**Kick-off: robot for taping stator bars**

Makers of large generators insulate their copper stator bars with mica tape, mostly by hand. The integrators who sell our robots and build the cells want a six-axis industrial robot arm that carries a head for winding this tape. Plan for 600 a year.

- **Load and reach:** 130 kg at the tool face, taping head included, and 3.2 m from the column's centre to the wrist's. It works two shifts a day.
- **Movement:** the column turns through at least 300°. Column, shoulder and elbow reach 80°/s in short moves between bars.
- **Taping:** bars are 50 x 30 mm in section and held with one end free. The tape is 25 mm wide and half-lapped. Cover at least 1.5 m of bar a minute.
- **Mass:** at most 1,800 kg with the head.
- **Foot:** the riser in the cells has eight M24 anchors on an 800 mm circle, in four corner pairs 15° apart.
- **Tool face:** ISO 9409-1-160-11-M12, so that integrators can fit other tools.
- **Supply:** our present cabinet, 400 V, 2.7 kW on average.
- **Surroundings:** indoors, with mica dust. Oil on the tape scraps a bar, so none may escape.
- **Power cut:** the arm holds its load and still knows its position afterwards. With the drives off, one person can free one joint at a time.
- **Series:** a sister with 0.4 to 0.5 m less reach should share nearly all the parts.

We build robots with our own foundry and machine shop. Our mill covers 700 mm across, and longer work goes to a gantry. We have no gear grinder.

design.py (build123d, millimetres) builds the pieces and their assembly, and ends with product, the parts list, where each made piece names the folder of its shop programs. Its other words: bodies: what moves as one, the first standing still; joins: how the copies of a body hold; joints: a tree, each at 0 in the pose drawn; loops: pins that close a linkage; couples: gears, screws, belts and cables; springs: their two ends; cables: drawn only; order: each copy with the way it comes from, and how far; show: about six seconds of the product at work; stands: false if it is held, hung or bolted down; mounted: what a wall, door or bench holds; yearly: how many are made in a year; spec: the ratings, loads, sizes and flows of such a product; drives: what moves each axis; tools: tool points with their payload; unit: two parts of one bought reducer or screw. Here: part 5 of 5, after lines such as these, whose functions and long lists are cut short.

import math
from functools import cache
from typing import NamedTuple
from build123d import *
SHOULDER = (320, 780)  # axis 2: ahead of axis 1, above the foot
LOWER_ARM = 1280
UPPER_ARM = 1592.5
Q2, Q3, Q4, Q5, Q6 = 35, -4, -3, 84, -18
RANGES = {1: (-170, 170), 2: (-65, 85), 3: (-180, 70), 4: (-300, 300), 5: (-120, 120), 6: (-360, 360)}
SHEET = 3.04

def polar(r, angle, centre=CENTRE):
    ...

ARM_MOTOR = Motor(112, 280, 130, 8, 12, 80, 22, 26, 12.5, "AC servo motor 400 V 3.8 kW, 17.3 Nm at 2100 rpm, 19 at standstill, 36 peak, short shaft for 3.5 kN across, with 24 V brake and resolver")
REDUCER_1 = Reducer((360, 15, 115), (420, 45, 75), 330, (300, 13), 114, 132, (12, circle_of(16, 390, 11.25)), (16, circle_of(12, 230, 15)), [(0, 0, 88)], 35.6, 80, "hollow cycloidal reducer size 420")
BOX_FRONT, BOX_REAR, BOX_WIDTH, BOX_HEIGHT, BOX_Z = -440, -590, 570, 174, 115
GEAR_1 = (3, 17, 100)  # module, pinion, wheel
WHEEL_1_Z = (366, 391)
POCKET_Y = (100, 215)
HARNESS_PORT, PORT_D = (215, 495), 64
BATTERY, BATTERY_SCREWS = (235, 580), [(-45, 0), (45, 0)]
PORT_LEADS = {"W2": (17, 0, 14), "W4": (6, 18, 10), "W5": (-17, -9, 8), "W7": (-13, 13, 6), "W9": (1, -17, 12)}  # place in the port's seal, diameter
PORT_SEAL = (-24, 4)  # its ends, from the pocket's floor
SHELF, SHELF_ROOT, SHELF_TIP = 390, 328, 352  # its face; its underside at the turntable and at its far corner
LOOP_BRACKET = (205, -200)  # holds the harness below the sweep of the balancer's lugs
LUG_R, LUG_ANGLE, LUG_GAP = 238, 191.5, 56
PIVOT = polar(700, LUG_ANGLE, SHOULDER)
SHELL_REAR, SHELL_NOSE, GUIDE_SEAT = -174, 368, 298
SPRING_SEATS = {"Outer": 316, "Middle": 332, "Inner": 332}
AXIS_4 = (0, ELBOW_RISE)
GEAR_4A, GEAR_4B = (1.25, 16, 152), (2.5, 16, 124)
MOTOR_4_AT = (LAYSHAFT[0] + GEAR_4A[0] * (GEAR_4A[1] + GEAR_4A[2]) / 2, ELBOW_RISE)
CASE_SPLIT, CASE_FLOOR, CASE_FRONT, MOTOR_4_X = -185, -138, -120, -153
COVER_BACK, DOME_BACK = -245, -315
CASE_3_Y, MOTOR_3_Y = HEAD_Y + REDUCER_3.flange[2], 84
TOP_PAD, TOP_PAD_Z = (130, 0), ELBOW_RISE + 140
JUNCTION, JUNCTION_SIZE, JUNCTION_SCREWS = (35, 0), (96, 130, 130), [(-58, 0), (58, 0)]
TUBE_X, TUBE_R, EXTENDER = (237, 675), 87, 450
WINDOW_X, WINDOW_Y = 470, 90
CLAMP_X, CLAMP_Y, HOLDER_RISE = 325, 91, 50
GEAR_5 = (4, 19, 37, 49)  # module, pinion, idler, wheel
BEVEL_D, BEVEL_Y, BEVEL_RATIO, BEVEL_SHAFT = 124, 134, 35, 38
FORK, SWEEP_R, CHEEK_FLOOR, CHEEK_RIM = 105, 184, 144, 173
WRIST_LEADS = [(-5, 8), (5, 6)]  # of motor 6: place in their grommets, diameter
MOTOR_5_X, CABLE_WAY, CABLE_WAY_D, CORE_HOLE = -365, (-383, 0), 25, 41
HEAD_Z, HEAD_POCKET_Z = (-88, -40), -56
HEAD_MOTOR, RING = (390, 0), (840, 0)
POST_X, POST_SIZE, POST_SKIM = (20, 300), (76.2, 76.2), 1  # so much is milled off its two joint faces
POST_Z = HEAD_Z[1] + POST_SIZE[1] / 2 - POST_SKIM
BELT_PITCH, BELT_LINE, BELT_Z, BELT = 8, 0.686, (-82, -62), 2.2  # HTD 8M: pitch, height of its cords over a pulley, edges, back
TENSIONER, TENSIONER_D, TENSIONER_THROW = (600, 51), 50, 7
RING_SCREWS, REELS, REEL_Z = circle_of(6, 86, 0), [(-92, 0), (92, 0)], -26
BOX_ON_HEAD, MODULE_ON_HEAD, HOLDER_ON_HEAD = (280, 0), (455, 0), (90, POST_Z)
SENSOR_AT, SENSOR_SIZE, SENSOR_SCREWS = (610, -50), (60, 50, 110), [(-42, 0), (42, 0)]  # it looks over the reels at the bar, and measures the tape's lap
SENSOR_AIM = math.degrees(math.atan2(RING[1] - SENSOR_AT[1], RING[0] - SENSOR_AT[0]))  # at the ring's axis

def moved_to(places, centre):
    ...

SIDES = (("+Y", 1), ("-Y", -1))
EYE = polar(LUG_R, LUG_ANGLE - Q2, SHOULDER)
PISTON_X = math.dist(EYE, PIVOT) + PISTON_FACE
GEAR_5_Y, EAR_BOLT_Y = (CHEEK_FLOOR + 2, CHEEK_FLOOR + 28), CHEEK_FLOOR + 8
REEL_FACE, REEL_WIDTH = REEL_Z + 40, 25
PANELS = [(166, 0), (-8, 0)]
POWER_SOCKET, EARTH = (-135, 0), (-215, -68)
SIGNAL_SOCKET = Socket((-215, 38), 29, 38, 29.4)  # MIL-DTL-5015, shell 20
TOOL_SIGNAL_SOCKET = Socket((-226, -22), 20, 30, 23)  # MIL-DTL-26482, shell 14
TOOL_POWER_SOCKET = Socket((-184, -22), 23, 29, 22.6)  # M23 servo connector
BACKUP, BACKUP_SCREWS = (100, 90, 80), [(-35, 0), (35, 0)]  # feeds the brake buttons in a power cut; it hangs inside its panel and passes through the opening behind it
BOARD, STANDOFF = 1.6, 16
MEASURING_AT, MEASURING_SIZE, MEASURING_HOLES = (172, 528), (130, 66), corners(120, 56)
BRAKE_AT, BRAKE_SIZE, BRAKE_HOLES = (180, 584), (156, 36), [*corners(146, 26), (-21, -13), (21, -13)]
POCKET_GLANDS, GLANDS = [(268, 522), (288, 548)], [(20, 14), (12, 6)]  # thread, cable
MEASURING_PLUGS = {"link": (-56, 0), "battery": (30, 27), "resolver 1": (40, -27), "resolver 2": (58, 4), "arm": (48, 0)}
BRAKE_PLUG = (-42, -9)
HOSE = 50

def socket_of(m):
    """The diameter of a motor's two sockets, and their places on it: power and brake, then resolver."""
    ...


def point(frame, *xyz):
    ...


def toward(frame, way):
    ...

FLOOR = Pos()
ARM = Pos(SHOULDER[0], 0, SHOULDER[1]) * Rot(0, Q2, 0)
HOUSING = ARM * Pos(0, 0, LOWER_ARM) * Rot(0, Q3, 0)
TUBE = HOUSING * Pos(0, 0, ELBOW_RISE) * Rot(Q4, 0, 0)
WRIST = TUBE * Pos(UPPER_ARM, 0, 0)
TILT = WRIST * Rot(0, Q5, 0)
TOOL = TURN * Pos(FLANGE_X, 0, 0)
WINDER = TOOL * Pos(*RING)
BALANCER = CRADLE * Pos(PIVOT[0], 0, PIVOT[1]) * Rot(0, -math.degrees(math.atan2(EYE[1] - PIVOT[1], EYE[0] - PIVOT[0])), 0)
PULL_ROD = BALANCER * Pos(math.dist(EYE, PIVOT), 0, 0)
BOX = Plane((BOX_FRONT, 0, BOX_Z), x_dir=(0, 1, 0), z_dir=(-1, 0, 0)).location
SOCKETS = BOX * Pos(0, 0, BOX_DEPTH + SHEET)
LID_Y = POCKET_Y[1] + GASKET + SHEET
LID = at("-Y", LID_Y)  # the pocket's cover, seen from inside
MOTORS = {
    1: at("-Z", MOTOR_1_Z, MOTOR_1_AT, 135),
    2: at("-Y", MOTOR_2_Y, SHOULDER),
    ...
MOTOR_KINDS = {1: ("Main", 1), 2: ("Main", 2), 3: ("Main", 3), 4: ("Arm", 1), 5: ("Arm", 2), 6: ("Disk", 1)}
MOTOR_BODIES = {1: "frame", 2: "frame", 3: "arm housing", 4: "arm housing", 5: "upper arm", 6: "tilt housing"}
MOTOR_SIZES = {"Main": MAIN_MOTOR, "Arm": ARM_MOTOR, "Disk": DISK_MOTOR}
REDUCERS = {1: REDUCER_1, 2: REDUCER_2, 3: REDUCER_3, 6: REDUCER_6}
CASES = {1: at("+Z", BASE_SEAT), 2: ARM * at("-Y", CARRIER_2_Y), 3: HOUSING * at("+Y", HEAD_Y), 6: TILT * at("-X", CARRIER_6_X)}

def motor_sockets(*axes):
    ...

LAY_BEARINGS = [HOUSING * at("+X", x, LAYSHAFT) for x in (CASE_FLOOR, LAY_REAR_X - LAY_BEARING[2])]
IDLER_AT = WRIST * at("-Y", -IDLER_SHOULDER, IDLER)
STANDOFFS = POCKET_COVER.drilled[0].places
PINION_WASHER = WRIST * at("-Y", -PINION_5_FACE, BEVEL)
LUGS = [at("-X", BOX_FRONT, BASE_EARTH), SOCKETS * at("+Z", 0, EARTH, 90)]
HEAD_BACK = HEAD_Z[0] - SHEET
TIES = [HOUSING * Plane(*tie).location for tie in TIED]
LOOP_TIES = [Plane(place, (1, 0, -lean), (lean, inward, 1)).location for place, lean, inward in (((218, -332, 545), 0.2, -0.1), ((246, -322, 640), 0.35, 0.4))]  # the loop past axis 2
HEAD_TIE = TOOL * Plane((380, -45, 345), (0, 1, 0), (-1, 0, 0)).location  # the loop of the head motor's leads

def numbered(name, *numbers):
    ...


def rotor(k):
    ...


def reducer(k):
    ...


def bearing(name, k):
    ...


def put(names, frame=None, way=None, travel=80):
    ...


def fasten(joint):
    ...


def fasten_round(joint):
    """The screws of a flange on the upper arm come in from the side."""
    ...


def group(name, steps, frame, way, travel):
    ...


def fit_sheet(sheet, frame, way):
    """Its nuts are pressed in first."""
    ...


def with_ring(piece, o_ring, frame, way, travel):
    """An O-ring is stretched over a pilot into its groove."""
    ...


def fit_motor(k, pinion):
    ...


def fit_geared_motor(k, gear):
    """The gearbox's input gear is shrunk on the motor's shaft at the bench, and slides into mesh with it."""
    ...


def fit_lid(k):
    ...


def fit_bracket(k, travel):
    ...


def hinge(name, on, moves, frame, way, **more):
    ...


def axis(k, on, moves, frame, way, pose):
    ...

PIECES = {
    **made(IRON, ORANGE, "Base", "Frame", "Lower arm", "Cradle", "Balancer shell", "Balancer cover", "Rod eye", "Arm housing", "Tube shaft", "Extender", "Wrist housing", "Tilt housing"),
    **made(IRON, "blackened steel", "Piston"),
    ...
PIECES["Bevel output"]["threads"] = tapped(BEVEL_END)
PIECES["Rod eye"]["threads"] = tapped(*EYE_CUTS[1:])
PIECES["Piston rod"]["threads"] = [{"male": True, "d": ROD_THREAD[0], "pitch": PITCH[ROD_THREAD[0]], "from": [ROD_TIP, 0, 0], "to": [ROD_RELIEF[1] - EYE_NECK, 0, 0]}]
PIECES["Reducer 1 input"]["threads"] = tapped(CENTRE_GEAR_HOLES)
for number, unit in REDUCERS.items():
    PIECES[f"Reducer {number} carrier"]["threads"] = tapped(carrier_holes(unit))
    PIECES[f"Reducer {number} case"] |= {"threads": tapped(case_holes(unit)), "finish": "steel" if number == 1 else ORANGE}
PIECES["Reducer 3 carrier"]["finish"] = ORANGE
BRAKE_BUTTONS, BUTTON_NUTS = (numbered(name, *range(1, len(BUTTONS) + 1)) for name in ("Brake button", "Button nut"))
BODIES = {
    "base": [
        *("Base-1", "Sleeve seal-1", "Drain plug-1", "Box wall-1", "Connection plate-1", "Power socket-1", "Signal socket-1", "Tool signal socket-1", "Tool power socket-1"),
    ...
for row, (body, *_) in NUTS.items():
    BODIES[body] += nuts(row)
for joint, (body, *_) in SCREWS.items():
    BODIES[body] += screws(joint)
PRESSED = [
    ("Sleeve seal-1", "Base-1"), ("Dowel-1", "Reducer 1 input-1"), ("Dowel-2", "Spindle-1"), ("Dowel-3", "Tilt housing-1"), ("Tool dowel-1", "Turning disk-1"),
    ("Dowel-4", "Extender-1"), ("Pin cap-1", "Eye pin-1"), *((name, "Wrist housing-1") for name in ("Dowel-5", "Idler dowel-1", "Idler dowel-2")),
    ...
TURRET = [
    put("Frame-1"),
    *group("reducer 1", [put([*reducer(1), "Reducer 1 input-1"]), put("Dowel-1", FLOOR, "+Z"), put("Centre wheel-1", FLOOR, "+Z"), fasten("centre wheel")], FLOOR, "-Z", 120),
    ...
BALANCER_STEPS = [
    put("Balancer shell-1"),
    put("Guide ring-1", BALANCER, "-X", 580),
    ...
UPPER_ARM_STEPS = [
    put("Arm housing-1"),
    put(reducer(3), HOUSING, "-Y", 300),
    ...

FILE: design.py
TILT_STEPS = [
    put("Tilt housing-1"),
    put(reducer(6), TILT, "+X", 120),
    fasten("case 6"),
    *fit_geared_motor(6, "Reducer 6 input-1"),
    put("Turning disk-1", TILT, "+X"),
    fasten("disk"),
    put("Bore cap-1", TILT, "+X"),
    put("Taper plug-3", TILT, "+Z"),
    put("Taper plug-4", TILT, "-Z"),
]
WRIST_STEPS = [
    put("Wrist housing-1"),
    put("Core cap-1", WRIST, "+X", 40),
    put("Dowel-5", WRIST, "-X", 20),
    *(put(names, WRIST, way, 100) for k, (way, _) in enumerate(SIDES) for names in (f"Wrist seal-{k + 1}", bearing("Wrist", k + 1))),
    put("Wrist buffer-1", WRIST, "+Y", 40),
    fasten("buffer"),
    *group("bevel gearbox", [
        put(["Bevel case-1", *numbered("Bevel O-ring", 1, 2), "Bevel output-1"]),
        put("Axis 5 pinion-1", WRIST, "-Y"),  # warmed to 180 C
        put("Pinion washer-1", WRIST, "-Y"),
        fasten("pinion 5"),
    ], WRIST, "+Y", 370),
    fasten("bevel"),
    *fit_geared_motor(5, "Bevel input-1"),
    *group("tilt housing", TILT_STEPS, WRIST, "+X", 300),
    put("Wrist shim-1", WRIST, "+Y"),
    put("Grease seal-1", WRIST, "+Y"),
    put("Support shaft-1", WRIST, "+Y"),
    fasten("ear +Y"),
    put(["Cheek grommet-1", "Shaft grommet-1"], WRIST, "+Y"),
    put("Dowel-3", WRIST, "-Y"),
    put("Axis 5 wheel-1", WRIST, "-Y"),
    fasten("ear -Y"),
    put("Wheel cap-1", WRIST, "-Y"),
    put("Idler pin-1", WRIST, "-Y"),
    *group("idler", [put("Idler-1"), put(bearing("Idler", 1), WRIST, "-Y")], WRIST, "-Y", 60),
    put("Idler circlip-1", WRIST, "-Y"),
    fasten("idler"),
    put(numbered("Idler dowel", 1, 2), WRIST, "-Y"),
    *(step for k, way, cover in ((1, "+Y", "Cable cover-1"), (2, "-Y", "Wrist cover-1")) for step in (put(f"Wrist gasket-{k}", WRIST, way), put(cover, WRIST, way), fasten(f"wrist cover {k}"))),
    put(numbered("Oil plug", 11, 12), WRIST, "-Y"),
]
HEAD_STEPS = [
    put("Head body-1"),
    put(bearing("Ring", 1), TOOL, "+Z"),
    put("Ring clamp-1", TOOL, "+Z"),
    fasten("ring clamp"),
    put("Winding ring-1", TOOL, "-Z"),
    put("Ring circlip-1", TOOL, "+Z"),
    *group("reel plate", [
        put("Reel plate-1"),
        put(numbered("Reel pin", 1, 2), TOOL, "+Z"),
        fasten("reel pins"),
        *(step for k in (1, 2) for step in group(f"tape guide {k}", [put(f"Tape guide-{k}"), put(f"Guide nut-{k}", TOOL, "-Z", 20)], TOOL, "+Z", 20)),
        put(numbered("Guide nut", 3, 4), TOOL, "-Z", 20),
    ], TOOL, "+Z", 60),
    fasten("reel plate"),
    *(put(numbered(name, 1, 2), TOOL, "+Z") for name in ("Tape reel", "Brake felt", "Reel washer")),
    fasten("reels"),
    put(["Head motor-1", "Head motor shaft-1"], TOOL, "+Z"),
    fasten("head motor"),
    put("Belt-1", TOOL, "-Z"),
    put("Drive pulley-1", TOOL, "-Z"),
    put(["Tensioner hub-1", "Tensioner roller-1"], TOOL, "-Z"),
    fasten("tensioner"),
]
COVER_STEPS = [
    put("Pocket cover-1"),
    put(numbered("Standoff", *range(1, len(STANDOFFS) + 1)), LID, "-Z"),
    put(["Gland-1", "Small gland-1", *BRAKE_BUTTONS], LID, "-Z"),
    put(["Gland nut-1", "Small gland nut-1", *BUTTON_NUTS], LID, "+Z"),
    put(["Measuring board-1", "Brake board-1"], LID, "+Z"),
    fasten("boards"),
]
ORDER = [
    {"group": "turret", "steps": TURRET},
    put("@turret"),
    *group("cable sleeve", with_ring("Cable sleeve-1", "Sleeve O-ring-1", FLOOR, "-Z", 200), FLOOR, "+Z", 220),
    fasten("sleeve"),
    put(numbered("Oil plug", 1, 13), FLOOR, "+Z"),
    *fit_bracket(4, 80),
    *fit_motor(1, "Motor 1 pinion-1"),
    put(reducer(2), FLOOR, "-Y", 460),
    fasten("carrier 2"),
    put("Taper plug-1", FLOOR, "+Z", 20),
    put("Taper plug-2", FLOOR, "+X", 20),
    *fit_geared_motor(2, "Reducer 2 input-1"),
    put("Cradle-1", FLOOR, "+Z"),
    fasten("cradle"),
    fasten("grease ports"),
    *group("lower arm", [put("Lower arm-1"), put(numbered("Damper", 1, 2, 3, 4), FLOOR, "+Y"), fasten("dampers"), put(numbered("Oil plug", 2, 3, 4, 5, 6), FLOOR, "-Y")], FLOOR, "-Y", 300),
    fasten("case 2"),
    *fit_bracket(2, 200),
    *group("upper arm", UPPER_ARM_STEPS, FLOOR, "+Y", 200),
    fasten("carrier 3"),
    *group("extender", [put("Extender-1"), put("Dowel-4", TUBE, "-X", 20)], TUBE, "+X", 80),
    *fasten_round("extender"),
    *group("wrist", WRIST_STEPS, TUBE, "+X", 230),
    *fasten_round("wrist"),
    {"group": "balancer", "steps": BALANCER_STEPS},
    {"put": ["@balancer"], "path": [[20 * v for v in toward(BALANCER, "-X")], [500 * v for v in toward(BALANCER, (-1, 0, 1))]]},
    *(step for k, (way, _) in enumerate(SIDES, 1) for step in (*(put(names, FLOOR, way, 100) for names in (f"Pivot hub-{k}", f"Pivot seal-{k}", bearing("Roller", k), f"End washer-{k}")), fasten(f"pivot {way}"), put(f"Pivot cap-{k}", FLOOR, way))),
    put("Eye pin-1", FLOOR, "-Y", 120),
    put("End washer-3", FLOOR, "+Y", 30),
    fasten("eye pin"),
    put("Pin cap-1", FLOOR, "-Y", 20),
    put("Port grommet-1", FLOOR, "+Y", 150),
    put("Battery-1", FLOOR, "+Y", 150),
    fasten("battery"),
    *fit_bracket(1, 150),
    put("Pocket gasket-1", FLOOR, "+Y", 20),
    *group("pocket cover", COVER_STEPS, FLOOR, "+Y", 60),
    fasten("pocket cover"),
    *fit_sheet("Box wall-1", BOX, "+Z"),
    fasten("box"),
    put("Earth lug-1", BOX, "+Z"),
    fasten("earth"),
    fit_lid(2),
    {"put": ["@box lid 2"], "path": [[0, 0, -10], [-200, 0, 0]]},
    *fit_sheet("Connection plate-1", BOX, "+Z"),
    fasten("connection plate"),
    put("Earth lug-2", BOX, "+Z"),
    fasten("site earth"),
    put(["Power socket-1", "Signal socket-1", "Tool signal socket-1", "Tool power socket-1", "Blank panel-1"], BOX, "+Z"),
    *group("backup battery", [put("Backup panel-1"), put("Backup battery-1", BOX, "-Z"), fasten("backup battery")], BOX, "+Z", 120),
    fasten("sockets"),
    fasten("round sockets"),
    fasten("panels"),
    fit_lid(1),
    put("@box lid 1", BOX, "-Y", 45),
    fasten("lids left"),
    fasten("lids right"),
    put("Junction box-1", HOUSING, "+Z"),
    fasten("junction"),
    *fit_bracket(3, 80),
    put("Tube cover-1", TUBE, "+Y"),
    fasten("window +Y"),
    *fit_sheet("Hose cover-1", TUBE, "-Y"),
    fasten("window -Y"),
    put(["Hose fitting-1", "Hose holder-1"], TUBE, "-Y"),
    fasten("hose fitting"),
    fasten("holder 1"),
    put("Tool dowel-1", TOOL, "+X"),
    *group("adapter", [
        put("Head post-1"),
        put(numbered("Small dowel", 3, 4), TOOL, "-X", 20),
        put(numbered("Small dowel", 5, 6), TOOL, "-Z", 20),
        put("Head adapter-1", TOOL, "-X"),
        fasten("post"),
    ], TOOL, "+X", 60),
    fasten("adapter"),
    *group("taping head", HEAD_STEPS, TOOL, "-Z", 400),
    fasten("head body"),
    *fit_sheet("Head cover-1", TOOL, "-Z"),
    fasten("head cover"),
    put(["Terminal box-1", "Signal module-1"], TOOL, "-Z"),
    fasten("terminal box"),
    fasten("module"),
    put(["Sensor controller-1", "Bar sensor-1"], TOOL, "+Z"),
    fasten("controller"),
    fasten("sensor"),
    put("Hose holder-2", TOOL, "-Y"),
    fasten("holder 2"),
]


# ================================================================ harness
def via(body, x, y, z, way):
    frame = {"lower arm": ARM, "arm housing": HOUSING, "upper arm": TUBE, "tilt housing": TILT, "tool": TOOL}.get(body, FLOOR)
    return [body, point(frame, x, y, z), toward(frame, way)]


def cable(d, finish, *stops):
    return {"d": d, "finish": finish, "through": list(stops)}


def into_motor(k, socket):
    place = motor_sockets(k)[socket]
    return [MOTOR_BODIES[k], point(place, 0, 0, socket_of(MOTOR_SIZES[MOTOR_KINDS[k][0]])[0] - 4), toward(place, "-Z")]


def at_board(plug, way, pin=0):
    x, z = moved_to([MEASURING_PLUGS[plug]], MEASURING_AT)[0]
    return via("frame", x + pin, PLUG_Y, z, way)


def from_base(socket, depth, x, y):
    """From a socket through the base and up the sleeve, at (x, y) in it."""
    start = ["base", point(SOCKETS, *socket, -depth), [1, 0, 0]]
    return [start, via("base", BOX_FRONT + 5, y - 52, BOX_Z - x, (2, 1, 0)), via("base", -130, y, 110 - x, "+X"), via("base", x, y, 225, "+Z"), via("frame", x, y, 415, "+Z")]


def into_neck(x, y):
    return via("frame", 90, y, 500 - x, "+X")


def in_port(lead, way):
    """Straight through its hole in the port's seal."""
    x, z, _ = PORT_LEADS[lead]
    return [via("frame", HARNESS_PORT[0] + x, POCKET_Y[0] + y, HARNESS_PORT[1] + z, way) for y in sorted(PORT_SEAL, reverse=way == "-Y")]


def to_motor_2(k):
    x, z = POCKET_GLANDS[k]
    return [via("frame", x, POCKET_Y[1] - 12, z, "+Y"), via("frame", x, POCKET_Y[1] + 30, z, "+Y"), via("frame", x + 22, 320, z - 2, (0.3, 1, 0.4)), via("frame", x + 41, 372, z + 72, "+Z"), into_motor(2, k)]


def up_the_arm(s):
    """Out of the neck, through the bracket under the balancer's lugs, in a loop outside them to axis 2, up the lower arm and in a loop past axis 3 to the junction box; s is its place in the bundle."""
    return [
        via("frame", HARNESS_PORT[0] + s + 3, -104, HARNESS_PORT[1] - 4, (0, -1, -0.3)),
        via("frame", LOOP_BRACKET[0] + s + 3, LOOP_BRACKET[1] - 28, SHELF + 50, "-Y"),
        *(["frame", point(tie, s, 0, 0), toward(tie, "+Z")] for tie in LOOP_TIES),
        via("lower arm", s, -186, -30, (0, 0.2, 1)),
        via("lower arm", s, -225, 300, (0, -0.1, 1)),
        via("lower arm", s, -305, LOWER_ARM - 250, (0, -0.1, 1)),
        via("lower arm", s, -335, LOWER_ARM - 70, (0.2, -0.2, 1)),
        *(["arm housing", point(tie, s, 0, 0), toward(tie, "+Z")] for tie in TIES),
        via("arm housing", 160, s, TOP_PAD_Z + 48, "-X"),
        via("arm housing", JUNCTION[0] + JUNCTION_SIZE[0] / 2, s, TOP_PAD_Z + 48, "-X"),
    ]


def lacing(body, tie, left=-33, right=27, half=12):
    """A cord tied round a bundle."""
    turn = [(0, half, "-X"), (left, 0, "-Y"), (0, -half, "+X"), (right, 0, "+Y"), (0, half, "-X")]
    return cable(2, BLACK, *([body, point(tie, x, y, k - 2), toward(tie, way)] for k, (x, y, way) in enumerate(turn)))


def from_junction(x, z):
    return via("arm housing", JUNCTION[0] + x, JUNCTION_SIZE[1] / 2, TOP_PAD_Z + z, "+Y")


def down_the_tube(y, z):
    """From the junction box round the gear cover's shoulder and along axis 4, where it twists; (y, z) is its place in the bundle, which turns with each bend."""
    run = [((DOME_BACK, *AXIS_4), (1, 0, 0)), ((DOME_BACK - 62, 48, 240), (0, -1, -0.8)), ((-290, 150, 325), (-1, -0.4, -0.6)), ((CASE_SPLIT, 160, 368), (-1, 0.2, -0.1)), ((JUNCTION[0] - JUNCTION_SIZE[0] / 2, 38, 378), (-1, 0, 0))]
    stops, beside, last = [via("upper arm", 340, y, z, "+X")], Vector(0, y, z), Vector(1, 0, 0)
    for middle, way in run:
        way = Vector(way).normalized()
        beside -= (last + way) * (beside.dot(way) / (1 + last.dot(way)))
        stops, last = [via("arm housing", *(Vector(middle) + beside), way), *stops], way
    return stops


def to_motor_6(k):
    """Between the two grommets the leads lie in a slack bow, which takes the twist of axis 5."""
    z = WRIST_LEADS[k][0]
    return [
        via("upper arm", UPPER_ARM + MOTOR_5_X - ARM_MOTOR.length - 20, 64, z, "+X"),
        via("upper arm", UPPER_ARM + CABLE_WAY[0] - 32, 64, z, "+X"),
        via("upper arm", UPPER_ARM + CABLE_WAY[0], 96, z, "+Y"),
        via("upper arm", UPPER_ARM + CABLE_WAY[0], CHEEK_FLOOR, z, "+Y"),
        via("upper arm", UPPER_ARM + CABLE_WAY[0] + 28, CHEEK_FLOOR + 27, z, "+X"),
        via("upper arm", UPPER_ARM - 250, CHEEK_FLOOR + 20, 2 * z - 55, "+X"),
        via("upper arm", UPPER_ARM - 135, CHEEK_FLOOR + 26, 2 * z + 55, "+X"),
        via("upper arm", UPPER_ARM - 34, EAR_BOLT_Y + 26, z, "+X"),
        via("tilt housing", 0, EAR_BOLT_Y, z, "-Y"),
        via("tilt housing", 0, EAR_BOLT_Y - 16, z, "-Y"),
        via("tilt housing", 4, 86, z, "-Y"),
        via("tilt housing", -25, 57, z, "-X"),
        into_motor(6, k),
    ]


def out_of_the_hose(s):
    return [via("tool", HOLDER_ON_HEAD[0] - s, HOLDER_Y, POST_Z + 30, "+Z"), via("tool", 150, -100, 85 + s, "+X"), via("tool", 215 + s, -118, -50, "-Z"), via("tool", 215 + s, -55, HEAD_BACK - 45, "+Y")]


def to_head_motor(y):
    return [
        via("tool", BOX_ON_HEAD[0] + y, -55, HEAD_BACK - 45, "-Y"),
        via("tool", 400 + y, -120, 20, (1, 0, 0.8)),
        via("tool", 620 + y, -60, 210, (0, 0.3, 1)),
        ["tool", point(HEAD_TIE, y / 4, 0, 0), toward(HEAD_TIE, "+Z")],
        via("tool", 255, y - 5, 300, "-Z"),
        via("tool", HEAD_MOTOR[0] - 82, y, HEAD_Z[1] + 300, "+X"),
    ]


BLACK, GREY, GREEN, SERVO = "black rubber", "grey plastic", "#3c8a4a plastic", "#e8680c plastic"
PLUG_Y = LID_Y - STANDOFF - BOARD - 1
HOSE_Y, HOLDER_Y = -WINDOW_Y - SHEET - 8, -POST_SIZE[0] / 2 - HOLDER_RISE
OVER_THE_JUNCTION = [via("arm housing", 135, -75, 470, (-0.4, 0.3, 1)), via("arm housing", 50, -30, 590, (-1, 0.4, 0)), via("arm housing", JUNCTION[0] - 20, 0, TOP_PAD_Z + JUNCTION_SIZE[2], "-Z")]
CABLES = {
    "PE": cable(5, "#9ab520 plastic", ["base", point(SOCKETS, POWER_SOCKET[0] - 13, 48, -22), [1, 0, 0]], ["base", point(LUGS[0], 0, 8, 14), [1, 0, 0]]),
    "W27": cable(6, BLACK, ["base", point(SOCKETS, POWER_SOCKET[0] + 10, 47, -22), [1, 0, 0]], via("base", -533, -87, 69, "+Y"), ["base", point(SOCKETS, PANELS[0][0] - BACKUP[0] / 2, 30, -60), [0, 1, 0]]),
    "W1": cable(14, SERVO, *from_base((POWER_SOCKET[0], -36), 22, -22, 8), via("frame", 8, -12, 610, "+Z"), into_motor(1, 0)),
    "W2": cable(14, SERVO, *from_base((POWER_SOCKET[0], -14), 22, 0, 28), into_neck(0, 28), *in_port("W2", "+Y"), *to_motor_2(0)),
    "W3": cable(22, BLACK, *from_base((POWER_SOCKET[0], 12), 22, 0, -14), into_neck(0, -14), *up_the_arm(0)),
    "W4": cable(10, BLACK, *from_base((POWER_SOCKET[0], 38), 22, 2, 10), into_neck(2, 10), *in_port("W4", "+Y"), via("frame", BRAKE_AT[0] - BRAKE_PLUG[0], PLUG_Y, BRAKE_AT[1] + BRAKE_PLUG[1], "+Y")),
    "W5": cable(8, GREY, *from_base(SIGNAL_SOCKET.place, 16, 24, 8), into_neck(24, 8), *in_port("W5", "+Y"), via("frame", 153, 148, 520, (-1, 0.5, 0.2)), at_board("link", "+Y")),
    "W6": cable(9, GREY, *from_base(TOOL_POWER_SOCKET.place, 16, -18, -22), into_neck(-18, -22), *up_the_arm(-17)),

    "W24": cable(9, GREY, *from_base(TOOL_SIGNAL_SOCKET.place, 16, -10, -33), into_neck(-10, -33), *up_the_arm(-27)[:-2], *OVER_THE_JUNCTION),
    "W7": cable(6, GREY, at_board("resolver 1", "-Y"), *in_port("W7", "-Y"), via("frame", 90, 36, 524, (-1, 0, 0.1)), via("frame", 25, 15, 600, "+Z"), into_motor(1, 1)),
    "W8": cable(6, SERVO, at_board("resolver 2", "-Y"), via("frame", 258, 168, 540, (1, 0, 0.3)), *to_motor_2(1)),
    "W9": cable(12, BLACK, at_board("arm", "-Y"), *in_port("W9", "-Y"), *up_the_arm(20)),
    **{f"W10 {pole}": cable(1.8, finish, via("frame", BATTERY[0] - 20 + 4 * s, POCKET_Y[0] + 38, BATTERY[1], "+Y"), at_board("battery", "+Y", s)) for pole, finish, s in (("plus", "red plastic", -1), ("minus", BLACK, 1))},
    **{f"W{11 + k}": cable(d, BLACK, from_junction(20, 40 + 24 * k), via("arm housing", 225 + 16 * k, 190, 250, (0.3, 0.3, -1)), via("arm housing", 190 + 20 * k, 295 - 14 * k, 70, (-0.3, 0.4, -1)), into_motor(3, k)) for k, d in enumerate((14, 6))},
    **{f"W{13 + k}": cable(d, BLACK, from_junction(-15, 64 - 24 * k), via("arm housing", 130, 260, 340 - 20 * k, (1, 0.5, -0.5)), via("arm housing", 201 - 20 * k, MOTOR_4_AT[0], 245, "-Z"), into_motor(4, k)) for k, d in enumerate((10, 6))},
    **{f"W{15 + k}": cable(d, GREY, *down_the_tube(0, 14 * k - 7), into_motor(5, k)) for k, d in enumerate((10, 6))},
    **{f"W{17 + k}": cable(d, BLACK, *down_the_tube(15, z), *to_motor_6(k)) for k, (z, d) in enumerate(WRIST_LEADS)},
    **{name: cable(9, BLACK, *down_the_tube(-17, z), via("upper arm", WINDOW_X - 65, -17, z, "+X"), via("upper arm", WINDOW_X, HOSE_Y, z, "-Y")) for name, z in (("W19", -6), ("W25", 6))},
    "hose": cable(
        HOSE, BLACK,
        via("upper arm", WINDOW_X, HOSE_Y, 0, "-Y"),
        via("upper arm", WINDOW_X, HOSE_Y - 24, 0, "-Y"),
        via("upper arm", 600, -225, 15, (1, 0, -0.3)),
        via("upper arm", 785, -205, -135, "+X"),
        via("upper arm", TUBE_X[1] + CLAMP_X - 22, -CLAMP_Y - HOLDER_RISE, 0, "+X"),
        via("upper arm", TUBE_X[1] + CLAMP_X + 22, -CLAMP_Y - HOLDER_RISE, 0, "+X"),
        via("upper arm", 1270, -242, -228, (0.3, 0, -1)),
        via("upper arm", 1405, -205, -630, "+X"),
        via("upper arm", 1525, -175, -470, (0.2, 0.1, 1)),
        via("tool", HOLDER_ON_HEAD[0], HOLDER_Y, POST_Z - 22, "+Z"),
        via("tool", HOLDER_ON_HEAD[0], HOLDER_Y, POST_Z + 30, "+Z"),
    ),
    "W19 at the head": cable(9, GREY, *out_of_the_hose(-6)),
    "W25 at the head": cable(9, GREEN, *out_of_the_hose(6)),
    "W20": cable(10, SERVO, *to_head_motor(-18)),
    "W21": cable(8, GREEN, *to_head_motor(18)),
    "W22": cable(5, BLACK, via("tool", BOX_ON_HEAD[0] + 90, 0, HEAD_BACK - 45, "+X"), via("tool", MODULE_ON_HEAD[0] - 42, 0, HEAD_BACK - 55, "+X")),
    "W23": cable(5, BLACK, via("tool", 215, 55, HEAD_BACK - 45, "+Y"), via("tool", 210, 100, -30, "+Z"), via("tool", 200, 35, 85, "-Y")),
    "W26": cable(5, BLACK, via("tool", 265, -20, 70, "+X"), via("tool", HEAD_MOTOR[0] - 50, -68, 20, (1, -0.1, -0.4)), via("tool", HEAD_MOTOR[0] + 70, -68, -10, "+X"), via("tool", *polar(-SENSOR_SIZE[0] / 2, SENSOR_AIM, SENSOR_AT), 0, (*polar(1, SENSOR_AIM), 0))),
}

# From motor to axis the ratios are 209, 270, 185, 73.6, 90.3 and 125.8; the spur train of axis 4 passes on 96%, the others 82 to 85%.
# At their rated speed, and at 82 and 96%, motors 1 to 5 give 5720, 7390, 5070, 1220 and 1280 N m at the joints without a pause; each rating is that, or less where the gears bear less.
# Axes 1 to 3 then turn at 57, 44 and 65 degrees a second, and run faster for the second or two of a move; axes 4 and 5 reach their top speed within it.
# The head is part of the payload. With the arm at 85 degrees the balancer pulls 33 kN and takes 7600 N m off axis 2;
# the most that is left to the drive is 6500 N m, near 50 degrees. Axis 3 holds up to 5070, at full reach; its 4900 is the reducer's mean over its life.
DRIVES = {1: (5000, 8000, 100), 2: (7000, 14900, 90), 3: (4900, 10000, 90), 4: (1200, 2000, 170), 5: (1200, 1800, 120), 6: (620, 1500, 190)}  # rated and peak N m, degrees a second
STROKE = [math.dist(polar(LUG_R, LUG_ANGLE - q, SHOULDER), PIVOT) - math.dist(EYE, PIVOT) for q in (0, RANGES[2][1])]

ALONG_THE_BAR = [(-1.1, -6.4, 6.9, -0.5, -0.6, -0.9), (-2, -11.1, 11.6, -0.9, -0.6, -26.7), (-4, -14.5, 14.7, -1.7, -0.4, -53.5), (-6.8, -16, 15.7, -2.9, -0.2, -80.8), (-11.8, -14.1, 13.1, -4.9, 0, -85.2)]
OFF_THE_BAR, PARKED = (-16.5, -11.6, 9.6, -6.8, 0.4, -89.5), (-60, -45, 20, -40, -125, -60)


def to_pose(angles):
    return {f"axis {k}": angle for k, angle in zip(RANGES, angles)}


product = {
    "name": "Six-axis industrial robot, 130 kg at 3.2 m, with taping head",
    "yearly": 600,
    "pieces": PIECES,
    "bodies": BODIES,
    "joins": [*([a, b, "press"] for a, b in PRESSED), ["Circlip-1", "Guide ring-1", "snap"], *([f"Box seal-{k}", f"Box lid-{k}", "glue"] for k in (1, 2)), *([name, "Brake board-1", "solder"] for name in BRAKE_BUTTONS), *([f"Grommet-{k}", f"Harness bracket-{k}", "snap"] for k in (1, 2, 3, 4))],
    "joints": [
        axis(1, "base", "frame", CASES[1], "+Z", 0),
        axis(2, "frame", "lower arm", ARM, "+Y", Q2),
        axis(3, "lower arm", "arm housing", HOUSING * Pos(0, CASE_3_Y, 0), "+Y", Q3),
        axis(4, "arm housing", "upper arm", TUBE, "+X", Q4),
        axis(5, "upper arm", "tilt housing", TILT, "+Y", Q5),
        axis(6, "tilt housing", "tool", TOOL, "+X", Q6),  # the bare robot's ranges; with the hose on, axes 4 and 6 are kept within half a turn each way
        hinge("centre gear", "frame", "centre gear", Pos(0, 0, WHEEL_1_Z[0]), "+Z"),
        *(hinge(f"rotor {k}", on, f"rotor {k}", MOTORS[k], "+Z") for k, on in MOTOR_BODIES.items()),
        hinge("layshaft", "arm housing", "layshaft", LAY_BEARINGS[0], "+Z"),
        hinge("idler", "upper arm", "idler", IDLER_AT, "-Z"),
        hinge("bevel shaft", "upper arm", "bevel shaft", PINION_WASHER, "-Z"),
        hinge("balancer", "frame", "balancer", BALANCER, "+Y"),
        {"name": "pull rod", "type": "slide", "on": "balancer", "moves": "pull rod", "at": point(BALANCER, SHELL_NOSE, 0, 0), "axis": toward(BALANCER, "+X"), "range": STROKE},
        hinge("winder", "tool", "winder", WINDER, "+Z"),
        *(hinge(f"reel {k}", "winder", f"reel {k}", WINDER * Pos(*place, REEL_FACE), "+Z", holds_by=[f"Brake felt-{k}", f"Tape reel-{k}"]) for k, place in enumerate(REELS, 1)),
        hinge("head rotor", "tool", "head rotor", TOOL * Pos(*HEAD_MOTOR), "+Z"),
        hinge("tensioner", "tool", "tensioner", TOOL * Pos(*TENSIONER, BELT_Z[0]), "+Z"),
    ],
    "loops": [{"between": ["pull rod", "lower arm"], "at": point(PULL_ROD, 0, 0, 0), "axis": [0, 1, 0]}],
    "couples": [
        {"follows": "centre gear", "drive": "axis 1", "ratio": REDUCER_1.ratio, "between": ["Reducer 1 input-1", "Reducer 1 carrier-1"], "unit": True},
        {"follows": "rotor 1", "drive": "centre gear", "ratio": GEAR_1[2] / GEAR_1[1], "between": ["Motor 1 pinion-1", "Centre wheel-1"]},
        *({"follows": f"rotor {k}", "drive": f"axis {k}", "ratio": sign * REDUCERS[k].ratio, "between": [f"Reducer {k} input-1", f"Reducer {k} {output}-1"], "unit": True} for k, sign, output in ((2, 1, "case"), (3, -1, "carrier"), (6, 1, "carrier"))),
        {"follows": "layshaft", "drive": "axis 4", "ratio": -GEAR_4B[2] / GEAR_4B[1], "between": ["Layshaft-1", "Axis 4 wheel-1"]},
        {"follows": "rotor 4", "drive": "layshaft", "ratio": GEAR_4A[2] / GEAR_4A[1], "between": ["Motor 4 pinion-1", "Lay wheel-1"]},
        {"follows": "idler", "drive": "axis 5", "ratio": -GEAR_5[3] / GEAR_5[2], "between": ["Idler-1", "Axis 5 wheel-1"]},
        {"follows": "bevel shaft", "drive": "idler", "ratio": -GEAR_5[2] / GEAR_5[1], "between": ["Axis 5 pinion-1", "Idler-1"]},
        {"follows": "rotor 5", "drive": "bevel shaft", "ratio": BEVEL_RATIO, "between": ["Bevel input-1", "Bevel output-1"], "unit": True},
        {"follows": "head rotor", "drive": "winder", "between": ["Drive pulley-1", "Winding ring-1"], "belt": "Belt-1"},
        {"follows": "tensioner", "drive": "winder", "between": ["Tensioner roller-1", "Winding ring-1"], "belt": "Belt-1", "crossed": True},
    ],
    "springs": [{"copy": f"{name} spring-1", "from": ["balancer", point(BALANCER, seat, 0, 0)], "to": ["pull rod", point(BALANCER, PISTON_X, 0, 0)]} for name, seat in SPRING_SEATS.items()],
    "drives": [
        *({"joint": f"axis {k}", "by": ["{} motor stator-{}".format(*MOTOR_KINDS[k]), rotor(k)], "rated": rated, "peak": peak, "speed": speed, "brake": True} for k, (rated, peak, speed) in DRIVES.items()),
        {"joint": "winder", "by": ["Head motor-1", "Head motor shaft-1"], "rated": 10, "peak": 15, "speed": 900, "brake": False},  # limited in the drive, to spare tape and belt
    ],
    "tools": [{"on": "Turning disk-1", "at": point(TOOL, 0, 0, 0), "payload_kg": 130}],
    # The cabinet is left out; its four floor cables, two for the robot and two for the head, plug into the base.
    # Its stop button, gate and enabling switch open two contactors in series ahead of the drives and drop the brake release line, so the springs of all six brakes close.
    # A 39 V suppressor across each coil lets its current die in about 30 ms; for so long the drives hold the arm on the charge of their DC link.
    # By hand, a brake opens only while its own button and the enabling button are both held, so no single stuck contact opens one;
    # the cabinet does not start the drives while more than 0.25 A flows in the buttons' feed.
    # The smallest brake takes 0.4 A from it, the backup battery's charger and relay at most 0.15.
    # Rail      source                             volts   amps             cable
    # motors    six drives in the cabinet          400 AC  see below        power socket, 40 A a pin
    # brakes    cabinet supply and brake relay     24 DC   3.7              W4 to the brake board and back, then two cores of each motor's cable
    # logic     cabinet supply                     24 DC   0.15             W5, with the RS-485 link, to the measuring board; 15 and 5 V from its converters
    # backup    battery                            3.6 DC  0.001            W10 to the measuring board, which then pulses the resolvers and counts their turns
    # release   backup battery in the base         24 DC   0.75             W27 to the power socket, and on in the buttons' core of W4
    # head      seventh drive                      400 AC  5 peak           tool power socket, W6 to the junction box, W19 in the hose to the terminal box
    # sensors   cabinet supply                     24 DC   0.4              tool signal socket, W24 and W25, screened, with the fieldbus and the head's resolver
    # Load      driver                peak A  cable              brake: output, A  resolver: input, cable
    # motor 1   drive 1               40      W1, 4 mm2          1, 0.75           1, W7
    # motor 2   drive 2               40      W2, 4 mm2          2, 0.75           2, W8
    # motor 3   drive 3               40      W3, W11, 4 mm2     3, 0.75           3, W9, W12
    # motor 4   drive 4               18      W3, W13, 1.5 mm2   4, 0.5            4, W9, W14
    # motor 5   drive 5               18      W3, W15, 1.5 mm2   5, 0.5            5, W9, W16
    # motor 6   drive 6               10      W3, W17, 1 mm2     6, 0.4            6, W9, W18
    # head      drive 7               5       W20, 1 mm2         none              drive 7, W21, W25, W24
    # The motors' thermistors lie in series, on two cores of their cables.
    # Signal module and sensor controller: 24 V and fieldbus, W22 and W23; bar sensor: W26 from its controller
    # PE earths the base, and a core of each motor's cable the link that carries it. The cabinet fuses every rail but the batteries', which have their own.
    "cables": [*CABLES.values(), *(lacing("arm housing", tie) for tie in TIES), *(lacing("frame", tie) for tie in LOOP_TIES), lacing("tool", HEAD_TIE, -11, 10, 6)],
    "order": ORDER,
    "show": [
        *({"move": to_pose(pose) | {"winder": 540 * k}, "seconds": 0.7, "steady": True} for k, pose in enumerate(ALONG_THE_BAR, 1)),
        {"move": to_pose(OFF_THE_BAR), "seconds": 0.7},
        {"move": to_pose(PARKED), "seconds": 2},
    ],
    "stands": False,
    "mounted": ["Base-1"],
    "spec": {"grams": 1405000 + 35000, "volts": 400, "watts": 2700, "mates": [["Turning disk-1", "PCD 160"]]},  # the robot, and an estimate for the head
}
